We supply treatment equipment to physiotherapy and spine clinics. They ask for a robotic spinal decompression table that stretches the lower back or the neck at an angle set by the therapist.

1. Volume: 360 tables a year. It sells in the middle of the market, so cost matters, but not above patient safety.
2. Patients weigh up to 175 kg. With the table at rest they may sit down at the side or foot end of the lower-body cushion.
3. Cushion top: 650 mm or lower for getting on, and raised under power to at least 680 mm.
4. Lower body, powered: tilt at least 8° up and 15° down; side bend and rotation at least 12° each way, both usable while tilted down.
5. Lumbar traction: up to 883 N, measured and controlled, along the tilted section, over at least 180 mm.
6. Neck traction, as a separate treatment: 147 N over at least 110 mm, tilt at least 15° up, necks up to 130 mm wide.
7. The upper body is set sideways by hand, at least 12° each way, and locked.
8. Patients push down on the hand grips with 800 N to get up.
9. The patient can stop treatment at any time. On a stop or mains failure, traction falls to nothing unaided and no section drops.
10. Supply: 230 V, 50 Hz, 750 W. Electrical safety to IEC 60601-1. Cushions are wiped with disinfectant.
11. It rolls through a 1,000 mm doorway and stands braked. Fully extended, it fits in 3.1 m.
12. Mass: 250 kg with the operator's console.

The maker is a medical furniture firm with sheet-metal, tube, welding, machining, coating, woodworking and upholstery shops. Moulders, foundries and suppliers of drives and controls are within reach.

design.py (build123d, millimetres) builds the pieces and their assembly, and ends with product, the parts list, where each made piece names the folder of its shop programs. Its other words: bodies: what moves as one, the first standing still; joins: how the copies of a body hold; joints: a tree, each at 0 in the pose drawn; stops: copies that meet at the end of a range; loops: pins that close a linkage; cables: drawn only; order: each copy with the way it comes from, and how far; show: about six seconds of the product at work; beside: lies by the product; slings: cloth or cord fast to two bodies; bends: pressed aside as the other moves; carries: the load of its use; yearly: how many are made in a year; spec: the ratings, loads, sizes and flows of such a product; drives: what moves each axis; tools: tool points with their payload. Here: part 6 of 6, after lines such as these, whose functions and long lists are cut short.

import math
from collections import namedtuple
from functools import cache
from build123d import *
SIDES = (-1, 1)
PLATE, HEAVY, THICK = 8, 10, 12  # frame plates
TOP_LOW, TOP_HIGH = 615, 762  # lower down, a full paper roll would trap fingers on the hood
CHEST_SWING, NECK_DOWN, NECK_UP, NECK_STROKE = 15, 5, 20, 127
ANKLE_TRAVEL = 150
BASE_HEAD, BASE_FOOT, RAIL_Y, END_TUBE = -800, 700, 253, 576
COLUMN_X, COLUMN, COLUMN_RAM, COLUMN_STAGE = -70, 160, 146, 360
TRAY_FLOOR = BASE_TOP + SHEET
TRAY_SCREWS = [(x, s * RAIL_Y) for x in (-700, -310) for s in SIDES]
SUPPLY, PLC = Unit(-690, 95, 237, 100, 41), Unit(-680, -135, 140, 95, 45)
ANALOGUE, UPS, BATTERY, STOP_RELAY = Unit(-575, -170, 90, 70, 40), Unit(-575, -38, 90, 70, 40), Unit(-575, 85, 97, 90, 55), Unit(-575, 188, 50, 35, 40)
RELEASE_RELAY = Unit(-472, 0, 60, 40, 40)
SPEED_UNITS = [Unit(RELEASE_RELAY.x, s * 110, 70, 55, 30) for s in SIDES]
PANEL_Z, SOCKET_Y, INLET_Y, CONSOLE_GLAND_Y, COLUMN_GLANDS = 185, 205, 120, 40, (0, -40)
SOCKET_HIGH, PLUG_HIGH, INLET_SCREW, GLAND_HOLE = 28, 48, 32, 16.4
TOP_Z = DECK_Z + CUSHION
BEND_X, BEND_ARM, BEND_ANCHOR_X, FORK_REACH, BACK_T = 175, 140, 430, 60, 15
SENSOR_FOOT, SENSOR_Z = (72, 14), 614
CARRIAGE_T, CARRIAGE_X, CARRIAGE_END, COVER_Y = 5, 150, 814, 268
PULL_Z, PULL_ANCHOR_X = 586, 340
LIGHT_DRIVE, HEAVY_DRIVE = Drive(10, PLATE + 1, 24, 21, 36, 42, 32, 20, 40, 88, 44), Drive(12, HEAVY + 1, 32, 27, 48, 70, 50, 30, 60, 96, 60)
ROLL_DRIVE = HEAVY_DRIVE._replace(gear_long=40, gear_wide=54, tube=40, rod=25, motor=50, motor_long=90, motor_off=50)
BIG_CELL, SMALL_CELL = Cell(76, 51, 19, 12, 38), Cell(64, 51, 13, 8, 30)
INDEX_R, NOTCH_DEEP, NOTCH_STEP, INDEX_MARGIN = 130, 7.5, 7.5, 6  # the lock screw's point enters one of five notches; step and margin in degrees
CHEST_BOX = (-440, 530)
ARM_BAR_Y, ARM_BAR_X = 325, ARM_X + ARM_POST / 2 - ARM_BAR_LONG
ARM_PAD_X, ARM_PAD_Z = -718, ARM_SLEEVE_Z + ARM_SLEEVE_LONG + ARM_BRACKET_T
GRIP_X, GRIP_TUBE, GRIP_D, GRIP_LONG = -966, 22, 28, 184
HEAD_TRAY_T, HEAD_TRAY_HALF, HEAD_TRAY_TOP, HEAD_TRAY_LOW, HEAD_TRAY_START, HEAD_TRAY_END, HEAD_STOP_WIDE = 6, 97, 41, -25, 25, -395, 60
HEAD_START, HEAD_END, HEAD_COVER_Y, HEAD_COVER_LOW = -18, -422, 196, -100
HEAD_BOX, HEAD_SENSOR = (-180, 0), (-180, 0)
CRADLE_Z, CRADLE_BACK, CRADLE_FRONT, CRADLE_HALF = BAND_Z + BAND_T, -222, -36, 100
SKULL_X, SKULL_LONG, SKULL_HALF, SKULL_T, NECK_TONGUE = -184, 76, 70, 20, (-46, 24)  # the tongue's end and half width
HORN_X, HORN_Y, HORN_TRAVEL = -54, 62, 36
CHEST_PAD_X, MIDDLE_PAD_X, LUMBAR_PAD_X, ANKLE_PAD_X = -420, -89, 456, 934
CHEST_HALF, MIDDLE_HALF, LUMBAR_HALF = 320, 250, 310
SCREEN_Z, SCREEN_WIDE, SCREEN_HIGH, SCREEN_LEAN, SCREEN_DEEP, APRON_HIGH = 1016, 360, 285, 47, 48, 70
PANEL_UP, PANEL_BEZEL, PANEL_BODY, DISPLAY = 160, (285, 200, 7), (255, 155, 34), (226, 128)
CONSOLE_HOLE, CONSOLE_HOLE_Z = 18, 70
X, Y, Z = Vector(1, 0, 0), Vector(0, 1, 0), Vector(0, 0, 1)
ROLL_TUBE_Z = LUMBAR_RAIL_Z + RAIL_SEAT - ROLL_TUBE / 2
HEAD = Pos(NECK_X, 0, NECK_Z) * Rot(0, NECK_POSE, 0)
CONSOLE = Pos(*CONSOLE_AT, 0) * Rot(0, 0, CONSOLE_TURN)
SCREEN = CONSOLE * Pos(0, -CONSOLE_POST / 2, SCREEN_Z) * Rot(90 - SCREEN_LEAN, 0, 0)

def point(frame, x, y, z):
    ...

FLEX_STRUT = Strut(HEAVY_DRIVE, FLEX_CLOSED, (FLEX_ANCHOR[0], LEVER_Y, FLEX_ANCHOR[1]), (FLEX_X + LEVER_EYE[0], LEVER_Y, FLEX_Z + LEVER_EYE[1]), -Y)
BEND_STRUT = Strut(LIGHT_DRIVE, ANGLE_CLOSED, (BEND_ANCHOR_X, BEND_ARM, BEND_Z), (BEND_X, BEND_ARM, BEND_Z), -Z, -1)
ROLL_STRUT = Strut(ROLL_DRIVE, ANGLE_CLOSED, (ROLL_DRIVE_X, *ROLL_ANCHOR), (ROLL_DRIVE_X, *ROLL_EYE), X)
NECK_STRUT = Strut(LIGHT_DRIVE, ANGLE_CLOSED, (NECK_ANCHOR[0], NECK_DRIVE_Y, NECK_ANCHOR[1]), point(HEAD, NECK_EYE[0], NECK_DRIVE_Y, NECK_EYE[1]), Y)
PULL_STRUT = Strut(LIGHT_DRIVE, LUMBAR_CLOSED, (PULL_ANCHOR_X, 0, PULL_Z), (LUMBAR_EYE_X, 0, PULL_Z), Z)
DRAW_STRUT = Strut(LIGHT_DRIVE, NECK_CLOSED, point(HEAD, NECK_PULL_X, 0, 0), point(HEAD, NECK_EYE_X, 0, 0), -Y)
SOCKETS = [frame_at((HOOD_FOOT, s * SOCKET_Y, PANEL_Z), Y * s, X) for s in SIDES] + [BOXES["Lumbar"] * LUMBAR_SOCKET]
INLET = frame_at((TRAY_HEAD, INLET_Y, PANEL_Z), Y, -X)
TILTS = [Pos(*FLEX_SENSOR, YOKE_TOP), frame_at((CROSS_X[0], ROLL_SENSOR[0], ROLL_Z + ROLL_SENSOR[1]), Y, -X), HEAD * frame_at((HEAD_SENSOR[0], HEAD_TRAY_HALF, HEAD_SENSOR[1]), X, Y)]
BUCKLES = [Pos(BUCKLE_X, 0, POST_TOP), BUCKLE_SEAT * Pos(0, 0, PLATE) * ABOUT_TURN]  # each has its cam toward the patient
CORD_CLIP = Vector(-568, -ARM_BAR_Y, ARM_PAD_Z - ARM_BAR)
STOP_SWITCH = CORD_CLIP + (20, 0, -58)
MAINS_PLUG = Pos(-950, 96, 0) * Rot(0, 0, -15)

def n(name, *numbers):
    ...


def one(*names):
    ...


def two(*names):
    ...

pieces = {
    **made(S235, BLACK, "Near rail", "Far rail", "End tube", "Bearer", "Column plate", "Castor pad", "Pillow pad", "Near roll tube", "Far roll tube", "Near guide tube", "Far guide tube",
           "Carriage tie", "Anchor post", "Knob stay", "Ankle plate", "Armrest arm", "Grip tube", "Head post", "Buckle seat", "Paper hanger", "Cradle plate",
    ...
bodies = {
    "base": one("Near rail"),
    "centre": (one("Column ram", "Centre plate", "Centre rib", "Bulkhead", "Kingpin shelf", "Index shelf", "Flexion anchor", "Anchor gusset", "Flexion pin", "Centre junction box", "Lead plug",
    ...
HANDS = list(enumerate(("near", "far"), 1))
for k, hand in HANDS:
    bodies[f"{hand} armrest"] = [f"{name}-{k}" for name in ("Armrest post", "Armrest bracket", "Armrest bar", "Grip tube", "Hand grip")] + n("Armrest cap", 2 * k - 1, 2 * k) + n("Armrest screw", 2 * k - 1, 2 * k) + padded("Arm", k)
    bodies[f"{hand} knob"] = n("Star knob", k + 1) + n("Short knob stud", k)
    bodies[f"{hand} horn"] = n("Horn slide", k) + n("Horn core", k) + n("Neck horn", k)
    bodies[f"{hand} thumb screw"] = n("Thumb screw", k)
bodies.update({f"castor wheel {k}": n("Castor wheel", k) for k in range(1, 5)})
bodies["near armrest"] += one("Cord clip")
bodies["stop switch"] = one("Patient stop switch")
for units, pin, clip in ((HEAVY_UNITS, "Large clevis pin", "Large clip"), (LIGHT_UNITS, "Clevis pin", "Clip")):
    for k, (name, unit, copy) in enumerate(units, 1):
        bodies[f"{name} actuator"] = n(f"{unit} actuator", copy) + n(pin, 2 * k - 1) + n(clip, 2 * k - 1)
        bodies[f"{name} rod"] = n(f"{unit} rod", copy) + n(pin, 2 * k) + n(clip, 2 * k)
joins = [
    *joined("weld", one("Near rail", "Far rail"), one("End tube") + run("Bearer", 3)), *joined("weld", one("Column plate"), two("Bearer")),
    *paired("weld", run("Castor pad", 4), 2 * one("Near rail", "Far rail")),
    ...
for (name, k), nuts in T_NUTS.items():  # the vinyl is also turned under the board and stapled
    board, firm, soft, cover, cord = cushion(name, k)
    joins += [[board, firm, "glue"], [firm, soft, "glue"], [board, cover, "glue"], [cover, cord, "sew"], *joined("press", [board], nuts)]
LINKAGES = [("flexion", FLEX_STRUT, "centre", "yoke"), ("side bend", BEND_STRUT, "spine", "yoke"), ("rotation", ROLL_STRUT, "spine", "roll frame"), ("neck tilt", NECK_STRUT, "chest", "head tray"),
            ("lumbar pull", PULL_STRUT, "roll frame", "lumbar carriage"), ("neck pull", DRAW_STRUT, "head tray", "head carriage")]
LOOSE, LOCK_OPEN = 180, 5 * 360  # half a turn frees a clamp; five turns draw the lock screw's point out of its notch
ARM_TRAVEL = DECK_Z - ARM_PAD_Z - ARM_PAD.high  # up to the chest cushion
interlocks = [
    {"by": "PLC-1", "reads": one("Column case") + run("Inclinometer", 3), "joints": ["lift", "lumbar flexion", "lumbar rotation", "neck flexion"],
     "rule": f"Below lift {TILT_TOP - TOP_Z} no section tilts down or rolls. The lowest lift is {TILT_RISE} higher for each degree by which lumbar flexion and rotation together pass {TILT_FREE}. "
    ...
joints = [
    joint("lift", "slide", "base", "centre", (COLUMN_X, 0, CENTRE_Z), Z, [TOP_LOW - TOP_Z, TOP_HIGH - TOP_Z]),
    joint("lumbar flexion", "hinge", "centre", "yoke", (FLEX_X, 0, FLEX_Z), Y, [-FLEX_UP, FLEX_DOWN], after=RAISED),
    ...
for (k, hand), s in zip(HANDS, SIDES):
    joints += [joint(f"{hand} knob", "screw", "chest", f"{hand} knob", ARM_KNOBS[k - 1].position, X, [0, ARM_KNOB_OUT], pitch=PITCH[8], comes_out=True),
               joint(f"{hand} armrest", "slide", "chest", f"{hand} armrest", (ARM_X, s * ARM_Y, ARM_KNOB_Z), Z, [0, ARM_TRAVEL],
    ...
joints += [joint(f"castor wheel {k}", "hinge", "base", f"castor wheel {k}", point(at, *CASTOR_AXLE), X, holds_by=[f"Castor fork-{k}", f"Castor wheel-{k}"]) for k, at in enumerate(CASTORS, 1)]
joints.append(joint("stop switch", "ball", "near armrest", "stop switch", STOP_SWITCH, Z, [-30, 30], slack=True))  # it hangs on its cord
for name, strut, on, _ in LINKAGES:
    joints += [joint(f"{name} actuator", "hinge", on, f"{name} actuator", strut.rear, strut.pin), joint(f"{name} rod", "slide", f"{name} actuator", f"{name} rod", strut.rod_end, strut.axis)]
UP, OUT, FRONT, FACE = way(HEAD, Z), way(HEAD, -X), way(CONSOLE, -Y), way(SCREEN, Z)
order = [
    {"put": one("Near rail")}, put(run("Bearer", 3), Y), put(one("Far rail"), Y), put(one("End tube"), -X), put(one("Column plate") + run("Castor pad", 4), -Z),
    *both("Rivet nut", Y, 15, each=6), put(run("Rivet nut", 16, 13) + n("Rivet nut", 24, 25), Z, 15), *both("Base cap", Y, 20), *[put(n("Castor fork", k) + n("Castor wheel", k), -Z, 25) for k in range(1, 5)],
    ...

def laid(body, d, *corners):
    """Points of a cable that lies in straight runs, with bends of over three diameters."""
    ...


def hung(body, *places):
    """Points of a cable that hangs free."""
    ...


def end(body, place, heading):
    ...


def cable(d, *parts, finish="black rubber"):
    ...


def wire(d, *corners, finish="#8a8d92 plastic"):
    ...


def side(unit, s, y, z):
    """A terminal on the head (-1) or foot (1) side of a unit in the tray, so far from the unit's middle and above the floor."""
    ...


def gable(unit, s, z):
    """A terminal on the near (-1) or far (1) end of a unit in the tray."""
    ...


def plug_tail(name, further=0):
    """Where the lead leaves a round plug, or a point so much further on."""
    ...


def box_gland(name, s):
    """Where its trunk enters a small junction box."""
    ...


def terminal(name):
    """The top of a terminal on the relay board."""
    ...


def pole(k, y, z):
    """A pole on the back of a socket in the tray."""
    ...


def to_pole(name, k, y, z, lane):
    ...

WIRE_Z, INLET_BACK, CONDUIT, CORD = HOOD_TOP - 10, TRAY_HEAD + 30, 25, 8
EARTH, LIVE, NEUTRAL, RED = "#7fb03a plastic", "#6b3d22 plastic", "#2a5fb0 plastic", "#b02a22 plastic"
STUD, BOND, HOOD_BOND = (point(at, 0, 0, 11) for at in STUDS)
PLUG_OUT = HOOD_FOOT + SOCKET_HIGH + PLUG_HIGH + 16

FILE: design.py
NEAR_SPEED, FAR_SPEED = SPEED_UNITS
in_tray_at = lambda x, y, z: (x, y, TRAY_FLOOR + z)
on_head = lambda *place: point(HEAD, *place)
on_console = lambda *place: point(CONSOLE, *place)

# Rails: 230 V 3.6 A from the fused and switched inlet to the supply. Its earth has a stud of its own in the tray; supply, hood and base frame are bonded to a second one.
#   Motor rail, 24 V 30 A, from the supply through the stop relay: relay board, both speed controllers and the release relay's coil.
#   Backed rail, 24 V 10 A, from the supply through the backup module and its battery: PLC, analogue module, touch panel, sensors and the stop relay's coil (1 A), and the release (5 A).
#   The PLC runs the lift alone, or one pull and two angles (15 A, 18 A at peak). It starts one motor at a time; the supply limits a start to 31 A, and the battery keeps the PLC up.
# Motors (self-locking, so no brakes), on 1.5 mm2 cores and 10 A poles:
#   channel 1, side bend 3 A, and channel 2, rotation 4.5 A: near conduit, lumbar box.   channel 3, lift 6 A: column cable.
#   channel 4, neck tilt 3 A: far conduit, centre and chest boxes.   channel 5, lumbar flexion 7 A: far conduit, centre box.
#   lumbar pull 3.5 A: near speed controller, release relay, near conduit, lumbar box.   neck pull 1.5 A: far speed controller, release relay, far conduit, all three small boxes.
# Inputs of the analogue module, on screened cores: the column's potentiometer by its own cable; lumbar load cell, lumbar pull's potentiometer, two inclinometers and the side bend sensor
#   by the near conduit; neck load cell, neck pull's potentiometer and neck inclinometer by the far conduit. Each potentiometer's cores lie in its actuator's lead.
# The PLC holds the pulls to 883 N and 147 N by their load cells. It weighs what lies on a slide by tilting it with the straps slack, and takes that weight times the sine
#   of the inclinometer's angle into account. The speed controllers' current limits end the pulls at 1.3 kN and 300 N without it.
# Lumbar and neck traction are separate treatments. For the lumbar one the head carriage stays at home: its eye end is set so that it meets the tray's stop
#   as the limit switch opens, and the chest tether's pull passes into the tray, not through the neck's cell. For the neck one the tether is out of its buckle.
# The patient's switch is closed at rest and lies in series with the stop relay's coil (far conduit, all three small boxes). Pressed, it cuts the motor rail, as a mains failure does.
#   The release relay then drops, and puts both pull motors on the backed rail, homeward, until their limit switches open: the traction falls to nothing without the PLC.
#   The PLC has a cable to the stop relay for its status contact, its reset and the panel's stop key, and the backup module's mains-failure contact in its supply lead.
# The touch panel has 24 V and RS-485 from the PLC by the console cable.
cables = [
    # Mains
    cable(CORD, laid("base", CORD, point(INLET, -9, 0, 56), (-885, INLET_Y - 9, PANEL_Z), (-885, 120, 90), (-790, 150, CORD / 2), (-790, 60, CORD / 2), point(MAINS_PLUG, 50, 0, CORD / 2 + 3), point(MAINS_PLUG, 0, 0, 11))),
    wire(3, (INLET_BACK, INLET_Y + 10, PANEL_Z), side(SUPPLY, -1, INLET_Y + 10 - SUPPLY.y, PANEL_Z - TRAY_FLOOR), finish=LIVE),
    wire(3, (INLET_BACK, INLET_Y, PANEL_Z), side(SUPPLY, -1, INLET_Y - SUPPLY.y, PANEL_Z - TRAY_FLOOR), finish=NEUTRAL),
    wire(3, (INLET_BACK, INLET_Y - 12, PANEL_Z - 8), (-754, INLET_Y - 12, PANEL_Z - 8), (-754, STUD.Y, STUD.Z), STUD - X * 2.5, finish=EARTH),
    wire(3, (BOND.X, SUPPLY.y - SUPPLY.long / 2, BOND.Z), BOND + Y * 2.5, finish=EARTH),
    wire(3, BOND + X * 2.5, (-698, BOND.Y, BOND.Z), (-698, BOND.Y, HOOD_BOND.Z), HOOD_BOND - X * 2.5, finish=EARTH),
    wire(3, BOND - Y * 2.5, (BOND.X, -55, BOND.Z), (-742, -55, BOND.Z), (-742, -RAIL_Y, TRAY_FLOOR + 1.5), (TRAY_SCREWS[0][0] - 5, -RAIL_Y, TRAY_FLOOR + 1.5), finish=EARTH),
    # Motor rail
    wire(7, side(SUPPLY, 1, STOP_RELAY.y - SUPPLY.y, 22), side(STOP_RELAY, -1, 0, 22), finish=RED),
    wire(6, side(STOP_RELAY, 1, 0, 32), (-505, STOP_RELAY.y, WIRE_Z - 2), (terminal("supply").X, terminal("supply").Y, WIRE_Z - 2), terminal("supply"), finish=RED),
    wire(5, side(STOP_RELAY, 1, -15, 14), in_tray_at(FAR_SPEED.x, STOP_RELAY.y - 15, 14), gable(FAR_SPEED, 1, 14), finish=RED),
    wire(5, side(FAR_SPEED, 1, 0, 14), in_tray_at(-428, FAR_SPEED.y, 14), in_tray_at(-428, NEAR_SPEED.y, 14), side(NEAR_SPEED, 1, 0, 14), finish=RED),
    # Backed rail
    wire(5, side(SUPPLY, 1, -8 - SUPPLY.y, 22), side(UPS, -1, -8 - UPS.y, 22), finish=RED),
    wire(5, gable(UPS, 1, 22), gable(BATTERY, -1, 22), finish=RED),
    wire(4, side(UPS, -1, -74 - UPS.y, 22), side(PLC, 1, -74 - PLC.y, 22), finish=RED),
    wire(5, side(UPS, 1, RELEASE_RELAY.y - UPS.y, 14), side(RELEASE_RELAY, -1, 0, 14), finish=RED),
    # Motors in the tray; the far speed controller's cable also feeds the release relay's coil
    *[wire(5, gable(unit, -s, 20), gable(RELEASE_RELAY, s, 20)) for unit, s in zip(SPEED_UNITS, SIDES)],
    *[wire(5, side(RELEASE_RELAY, 1, s * 12, 26), in_tray_at(-418, s * 12, 26), in_tray_at(-418, s * (SOCKET_Y + 6), 26), pole(k, s * 6, -7)) for k, s in enumerate(SIDES)],
    wire(5, *to_pole("side bend", 0, 8, -7, -282)), wire(5, *to_pole("rotation", 0, 20, -7, -270)), wire(5, *to_pole("flexion", 1, -8, -7, -282)), wire(5, *to_pole("neck tilt", 1, -20, -7, -270)),
    cable(6, laid("base", 6, terminal("lift"), (terminal("lift").X, terminal("lift").Y, WIRE_Z - 3), (-255, COLUMN_GLANDS[0], PANEL_Z), (COLUMN_X - COLUMN / 2, COLUMN_GLANDS[0], PANEL_Z))),
    # Signals in the tray
    wire(5, side(PLC, 1, ANALOGUE.y - PLC.y, 22), side(ANALOGUE, -1, 0, 22)),
    wire(6, side(PLC, 1, 30, 34), (-590, PLC.y + 30, WIRE_Z - 2), (terminal("control").X, terminal("control").Y, WIRE_Z - 2), terminal("control")),
    wire(4, side(STOP_RELAY, -1, -15, 34), in_tray_at(-627, STOP_RELAY.y - 15, 34), in_tray_at(-627, -25, 34), in_tray_at(-640, -50, 34), in_tray_at(-640, PLC.y + PLC.long / 2, 34)),
    wire(4, side(STOP_RELAY, 1, 18, 14), in_tray_at(-510, STOP_RELAY.y + 18, 14), (-470, SOCKET_Y + 20, PANEL_Z + 7), pole(1, 20, 7)),
    wire(4, side(ANALOGUE, 1, 32, 20), side(NEAR_SPEED, -1, ANALOGUE.y + 32 - NEAR_SPEED.y, 20)),
    wire(4, side(ANALOGUE, 1, 40, 32), in_tray_at(-513, ANALOGUE.y + 40, 32), in_tray_at(-513, FAR_SPEED.y, 20), side(FAR_SPEED, -1, 0, 20)),
    wire(6, side(ANALOGUE, 1, -22, 34), (-470, -SOCKET_Y + 8, PANEL_Z + 7), (-300, -SOCKET_Y - 18, PANEL_Z + 7), pole(0, -18, 7)),
    wire(6, side(ANALOGUE, 1, 0, 34), (-434, ANALOGUE.y, PANEL_Z + 7), (-434, SOCKET_Y - 12, PANEL_Z + 7), pole(1, -12, 7)),
    cable(4, laid("base", 4, side(ANALOGUE, 1, 14, 34), in_tray_at(-490, ANALOGUE.y + 14, 47), in_tray_at(-390, COLUMN_GLANDS[1], 47), in_tray_at(-290, COLUMN_GLANDS[1], 47),
                  (-255, COLUMN_GLANDS[1], PANEL_Z), (COLUMN_X - COLUMN / 2, COLUMN_GLANDS[1], PANEL_Z))),
    # Console
    cable(7, laid("base", 7, side(PLC, -1, 40, 33), (-768, PLC.y + 40, PANEL_Z), (-768, CONSOLE_GLAND_Y, PANEL_Z), (-862, CONSOLE_GLAND_Y, PANEL_Z), (-862, CONSOLE_GLAND_Y, 70), (-740, 100, 3.5), (-740, 320, 3.5), (-772, 402, PLATE + 6),
                  on_console(130, 110, PLATE + 4), on_console(0, 110, PLATE + 4), on_console(0, 60, CONSOLE_HOLE_Z), on_console(0, 0, CONSOLE_HOLE_Z),
                  point(SCREEN, 0, 20, -SCREEN_DEEP / 2), point(SCREEN, 0, PANEL_UP - PANEL_BODY[1] / 2, -SCREEN_DEEP / 2))),
    # Near conduit, and the leads of the lower-body section
    cable(CONDUIT, end("base", (PLUG_OUT, -SOCKET_Y, PANEL_Z), X), end("base", (-42, -287, 182), (0, -1, -0.15)), end("base", (-46, -395, 118), (0, -0.75, -0.65)), end("base", (33, -456, 65), X),
          end("yoke", (112, -398, 120), (0, 0.65, 0.75)), end("roll frame", (96, -241, 330), (0, 0.75, 0.67)), end("roll frame", point(SOCKETS[2], 52.5, 0, SOCKET_HIGH + PLUG_HIGH / 2 + 2), X)),
    cable(4, end("roll frame", plug_tail("flexion angle"), Y), hung("roll frame", (189, -67, 477)), hung("spine", (146, -84, 469)), hung("yoke", (143, -111, 514), (126, -87, 532)),
          end("yoke", point(TILTS[0], 14, 0, 12), -X)),
    cable(4, end("roll frame", plug_tail("side bend angle"), Y), end("roll frame", (191, -86, 516), Z), hung("spine", (166, -100, 580)), hung("yoke", (162, -68, 605)), end("yoke", (BEND_X, -11, SENSOR_Z - 8), Y)),
    cable(4, end("roll frame", plug_tail("rotation angle"), Y), end("roll frame", (213, -86, 516), Z), hung("roll frame", (218, -72, 585), (232, 0, 606), (238, 62, 582)), end("roll frame", point(TILTS[1], 0, 0, 18), X)),
    cable(6, end("roll frame", plug_tail("rotation"), Y), end("roll frame", (246, -84, 446), -Z), hung("spine", (222, -66, 386)), hung("rotation actuator", (233, -86, 360)),
          end("rotation actuator", ROLL_STRUT.on_case(53, 40, -ROLL_DRIVE.gear_wide / 2), X)),
    cable(6, end("roll frame", plug_tail("side bend"), Y), hung("spine", (240, -64, 494), (265, -49, 489), (282, -34, 436)), laid("spine", 6, (305, -32, 425), (385, -32, 425), (385, -32, 372), (385, 150, 372)),
          end("side bend actuator", BEND_STRUT.on_case(45, 40, 21), Z)),
    cable(6, end("roll frame", plug_tail("lumbar pull"), Y), end("roll frame", (257, -82, 520), Z), end("roll frame", (250, -66, 572), Z),
          laid("roll frame", 6, (278, -54, PULL_Z + 11), (345, -54, PULL_Z + 11), (385, -54, PULL_Z), (385, -32, PULL_Z)), end("lumbar pull actuator", PULL_STRUT.on_case(45, -21, 0), Y)),
    cable(4, end("roll frame", plug_tail("lumbar cell"), Y), end("roll frame", (235, -88, 514), Z), hung("roll frame", (242, -84, 572)),
          laid("roll frame", 4, (275, -78, PULL_Z + 11), (330, -78, PULL_Z + 11), (410, -103, ROLL_TUBE_Z + 4), (636, -103, ROLL_TUBE_Z + 4), (656, -100, 588), (700, -90, 588), (705, -80, 530)),
          hung("roll frame", (715, -60, 450), (745, -30, 420)), hung("lumbar carriage", (772, -8, 460)), end("lumbar carriage", (CARRIAGE_END - BIG_CELL.long / 2, 0, PULL_Z - BIG_CELL.thick / 2), Z)),
    # Far conduit, in an S beside the centre frame and clear of the lumbar cover's sweep, and from box to box up to the head
    cable(20, end("base", (PLUG_OUT, SOCKET_Y, PANEL_Z), X), end("base", (-35, 215, 270), Z), end("centre", (-130, 240, 365), -X), end("centre", (-225, 235, 455), Z), end("centre", box_gland("Centre", 1), X)),
    cable(6, laid("centre", 6, plug_tail("flexion"), plug_tail("flexion", 92), plug_tail("flexion", 92) - X * 35), end("flexion actuator", FLEX_STRUT.on_case(57, -10, -HEAVY_DRIVE.gear_wide / 2), -Y)),
    cable(12, laid("centre", 12, plug_tail("chest trunk"), plug_tail("chest trunk", 42), plug_tail("chest trunk", 42) - X * 110), hung("centre", (-305, 190, 445)),
          laid("chest", 12, (-350, 90, 515), (-350, box_gland("Chest", 1).Y, CHEST_BOX[1]), box_gland("Chest", 1))),
    cable(5, end("chest", plug_tail("neck tilt"), -Z), end("chest", plug_tail("neck tilt", 55), -Z), hung("chest", (-470, -88, 378)), end("neck tilt actuator", NECK_STRUT.on_case(45, -21, 0), Z)),
    cable(12, end("chest", plug_tail("head trunk"), -Y), hung("chest", (-452, -252, 520), (-428, -305, 480), (-420, -325, 380), (-430, -330, 255), (-490, -330, 186), (-546, -318, 260), (-548, -270, 370)),
          hung("head tray", (-610, -175, 420)), end("head tray", on_head(-72, -130, -55), UP), end("head tray", box_gland("Head", 1), OUT)),
    cable(5, laid("head tray", 5, plug_tail("neck pull"), plug_tail("neck pull", 33), plug_tail("neck pull", 33) + Y * 60), end("neck pull actuator", DRAW_STRUT.on_case(101, 64, 0), UP)),
    cable(4, end("head tray", plug_tail("neck cell"), -UP), hung("head tray", on_head(-210, -80, -108), on_head(-265, 45, -116)), hung("head carriage", on_head(-330, 85, -116), on_head(-378, 35, -95)),
          end("head carriage", on_head(HEAD_END + SMALL_CELL.long / 2, 0, -SMALL_CELL.wide / 2), UP)),
    cable(4, laid("head tray", 4, plug_tail("neck angle"), plug_tail("neck angle", 50), on_head(HEAD_SENSOR[0], HEAD_TRAY_HALF + 10, -117), on_head(HEAD_SENSOR[0], HEAD_TRAY_HALF + 10, -14))),
    cable(5, end("head tray", plug_tail("stop switch"), -UP), hung("head tray", (-880, -150, 415), (-935, -245, 330), (-905, -315, 265), (-811, -330, 197)),
          hung("chest", (-703, -330, 256), (-623, -328, 360)), hung("near armrest", (-598, -ARM_BAR_Y, 455)), end("near armrest", CORD_CLIP - Z * 7, X), end("stop switch", STOP_SWITCH, -Z)),
]

product = {
    "name": "Robotic 3D spinal decompression table",
    "yearly": 360,
    "pieces": pieces,
    "bodies": bodies,
    "joins": joins,
    "joints": joints,
    "interlocks": interlocks,
    "loops": [{"between": [f"{name} rod", driven], "at": list(strut.rod_end), "axis": list(strut.pin)} for name, strut, _, driven in LINKAGES],
    "stops": [*[{"joint": "chest side bend", "at": s * CHEST_SWING, "between": ["Chest fork-1", "Bulkhead-1"]} for s in SIDES],
              {"joint": "ankle rest", "at": 0, "between": ["Ankle plate-1", "Near guide tube-1"]},
              {"joint": "ankle rest", "at": ANKLE_TRAVEL, "between": ["Ankle stop screw-1", "Near guide tube-1"]},
              {"joint": "neck pull", "at": 0, "between": ["Head carriage-1", "Head tray-1"]},
              {"joint": "neck cradle", "at": 0, "between": ["Cradle web-1", "Head carriage-1"]},
              *[{"joint": f"{hand} horn", "at": at, "between": [f"Horn slide-{k}", f"Thumb screw-{k}"]} for k, hand in HANDS for at in (0, HORN_TRAVEL)],
              *[{"joint": f"{hand} armrest", "at": 0, "between": [f"Armrest bracket-{k}", f"Armrest sleeve-{k}"]} for k, hand in HANDS],
              *[{"joint": f"{hand} armrest", "at": ARM_TRAVEL, "between": [f"Arm vinyl-{k}", "Chest vinyl-1"]} for k, hand in HANDS]],
    "slings": [["Chest tether-1", "centre", "head carriage"]],
    "bends": [["Chest tether-1", copy] for copy in one("Cradle plate", "Skull pad", "Head band", "Band tape", "Band tail")],
    # Each hinge's rating is its actuator's thrust times the shortest arm within the range; the self-locking screws are the brakes, and hold twice that.
    # A patient of 175 kg who sits on the lumbar cushion asks 430 N m of the rotation at its side, and 1440 N m of the flexion and 1490 N m of the column at its foot end.
    "drives": [
        {"joint": "lift", "by": one("Column case", "Column ram"), "rated": 4000, "peak": 4800, "speed": 10, "brake": True},
        {"joint": "lumbar flexion", "by": one("Flexion actuator", "Flexion rod"), "rated": 1440, "peak": 1730, "speed": 1.4, "brake": True},
        {"joint": "lumbar side bend", "by": n("Angle actuator", 1) + n("Angle rod", 1), "rated": 390, "peak": 470, "speed": 1.6, "brake": True},
        {"joint": "lumbar rotation", "by": one("Rotation actuator", "Rotation rod"), "rated": 700, "peak": 840, "speed": 1.4, "brake": True},
        {"joint": "lumbar pull", "by": one("Lumbar pull actuator", "Lumbar pull rod"), "rated": 2000, "peak": 2400, "speed": 8, "brake": True},
        {"joint": "neck flexion", "by": n("Angle actuator", 2) + n("Angle rod", 2), "rated": 245, "peak": 295, "speed": 2, "brake": True},
        {"joint": "neck pull", "by": one("Neck pull actuator", "Neck pull rod"), "rated": 500, "peak": 600, "speed": 8, "brake": True},
    ],
    # A patient of 175 kg: pelvis and legs, trunk, head.
    "tools": [{"on": "Lumbar vinyl-1", "at": [400, 0, TOP_Z], "payload_kg": 85}, {"on": "Middle vinyl-1", "at": [MIDDLE_PAD_X, 0, TOP_Z], "payload_kg": 78},
              {"on": "Cradle plate-1", "at": list(point(HEAD, SKULL_X, 0, CRADLE_Z)), "payload_kg": 12}],
    "carries": [{"on": one("Lumbar vinyl"), "newtons": 835}, {"on": one("Middle vinyl", "Chest vinyl"), "newtons": 765}, {"on": two("Head vinyl"), "newtons": 120}],
    "cables": cables,
    "order": order,
    "beside": one("Foot plate"),
    "show": [
        {"move": {"lift": -90}, "seconds": 0.6},
        {"move": {"lift": TOP_HIGH - TOP_Z}, "seconds": 0.7},
        {"move": {"lumbar pull": 200}, "seconds": 0.7},
        {"move": {"lumbar flexion": 12, "chest lock": LOCK_OPEN}, "seconds": 0.7},
        {"move": {"lumbar side bend": 12, "lumbar rotation": 8}, "seconds": 0.6},
        {"move": {"lumbar side bend": -12, "lumbar rotation": -8, "chest side bend": NOTCH_STEP}, "seconds": 0.9},
        {"move": {"lumbar side bend": 0, "lumbar rotation": 0, "chest side bend": 0}, "seconds": 0.5},
        {"move": {"lumbar flexion": 0, "lumbar pull": 0, "chest lock": 0}, "seconds": 0.7},
        {"move": {"neck flexion": 10, "neck pull": 80}, "seconds": 0.7},
        {"move": {"neck flexion": 0, "neck pull": 0}, "seconds": 0.5},
        {"move": {"lift": 0}, "seconds": 0.4},
    ],
    "spec": {"grams": 250000, "volts": 230, "watts": 750,
             "loads": [{"on": "Anchor post-1", "newtons": 883, "way": [-1, 0, 0], "at": list(BUCKLES[0].position)}, {"on": "Cradle plate-1", "newtons": 147, "way": [1, 0, 0]},
                       {"on": "Buckle seat-1", "newtons": 883, "way": [1, 0, 0], "at": list(BUCKLES[1].position)},
                       *[{"on": "Lumbar vinyl-1", "newtons": 1717, "way": [0, 0, -1], "at": [x, y, TOP_Z]} for x, y in ((LUMBAR_PAD_X, 60 - LUMBAR_HALF), (CARRIAGE_END - 60, 0))],
                       *[{"on": f"Grip tube-{k}", "newtons": 800, "way": [0, 0, -1], "at": [GRIP_X, s * ARM_BAR_Y, ARM_PAD_Z + GRIP_LONG / 2]} for k, s in zip((1, 2), SIDES)]]},
}
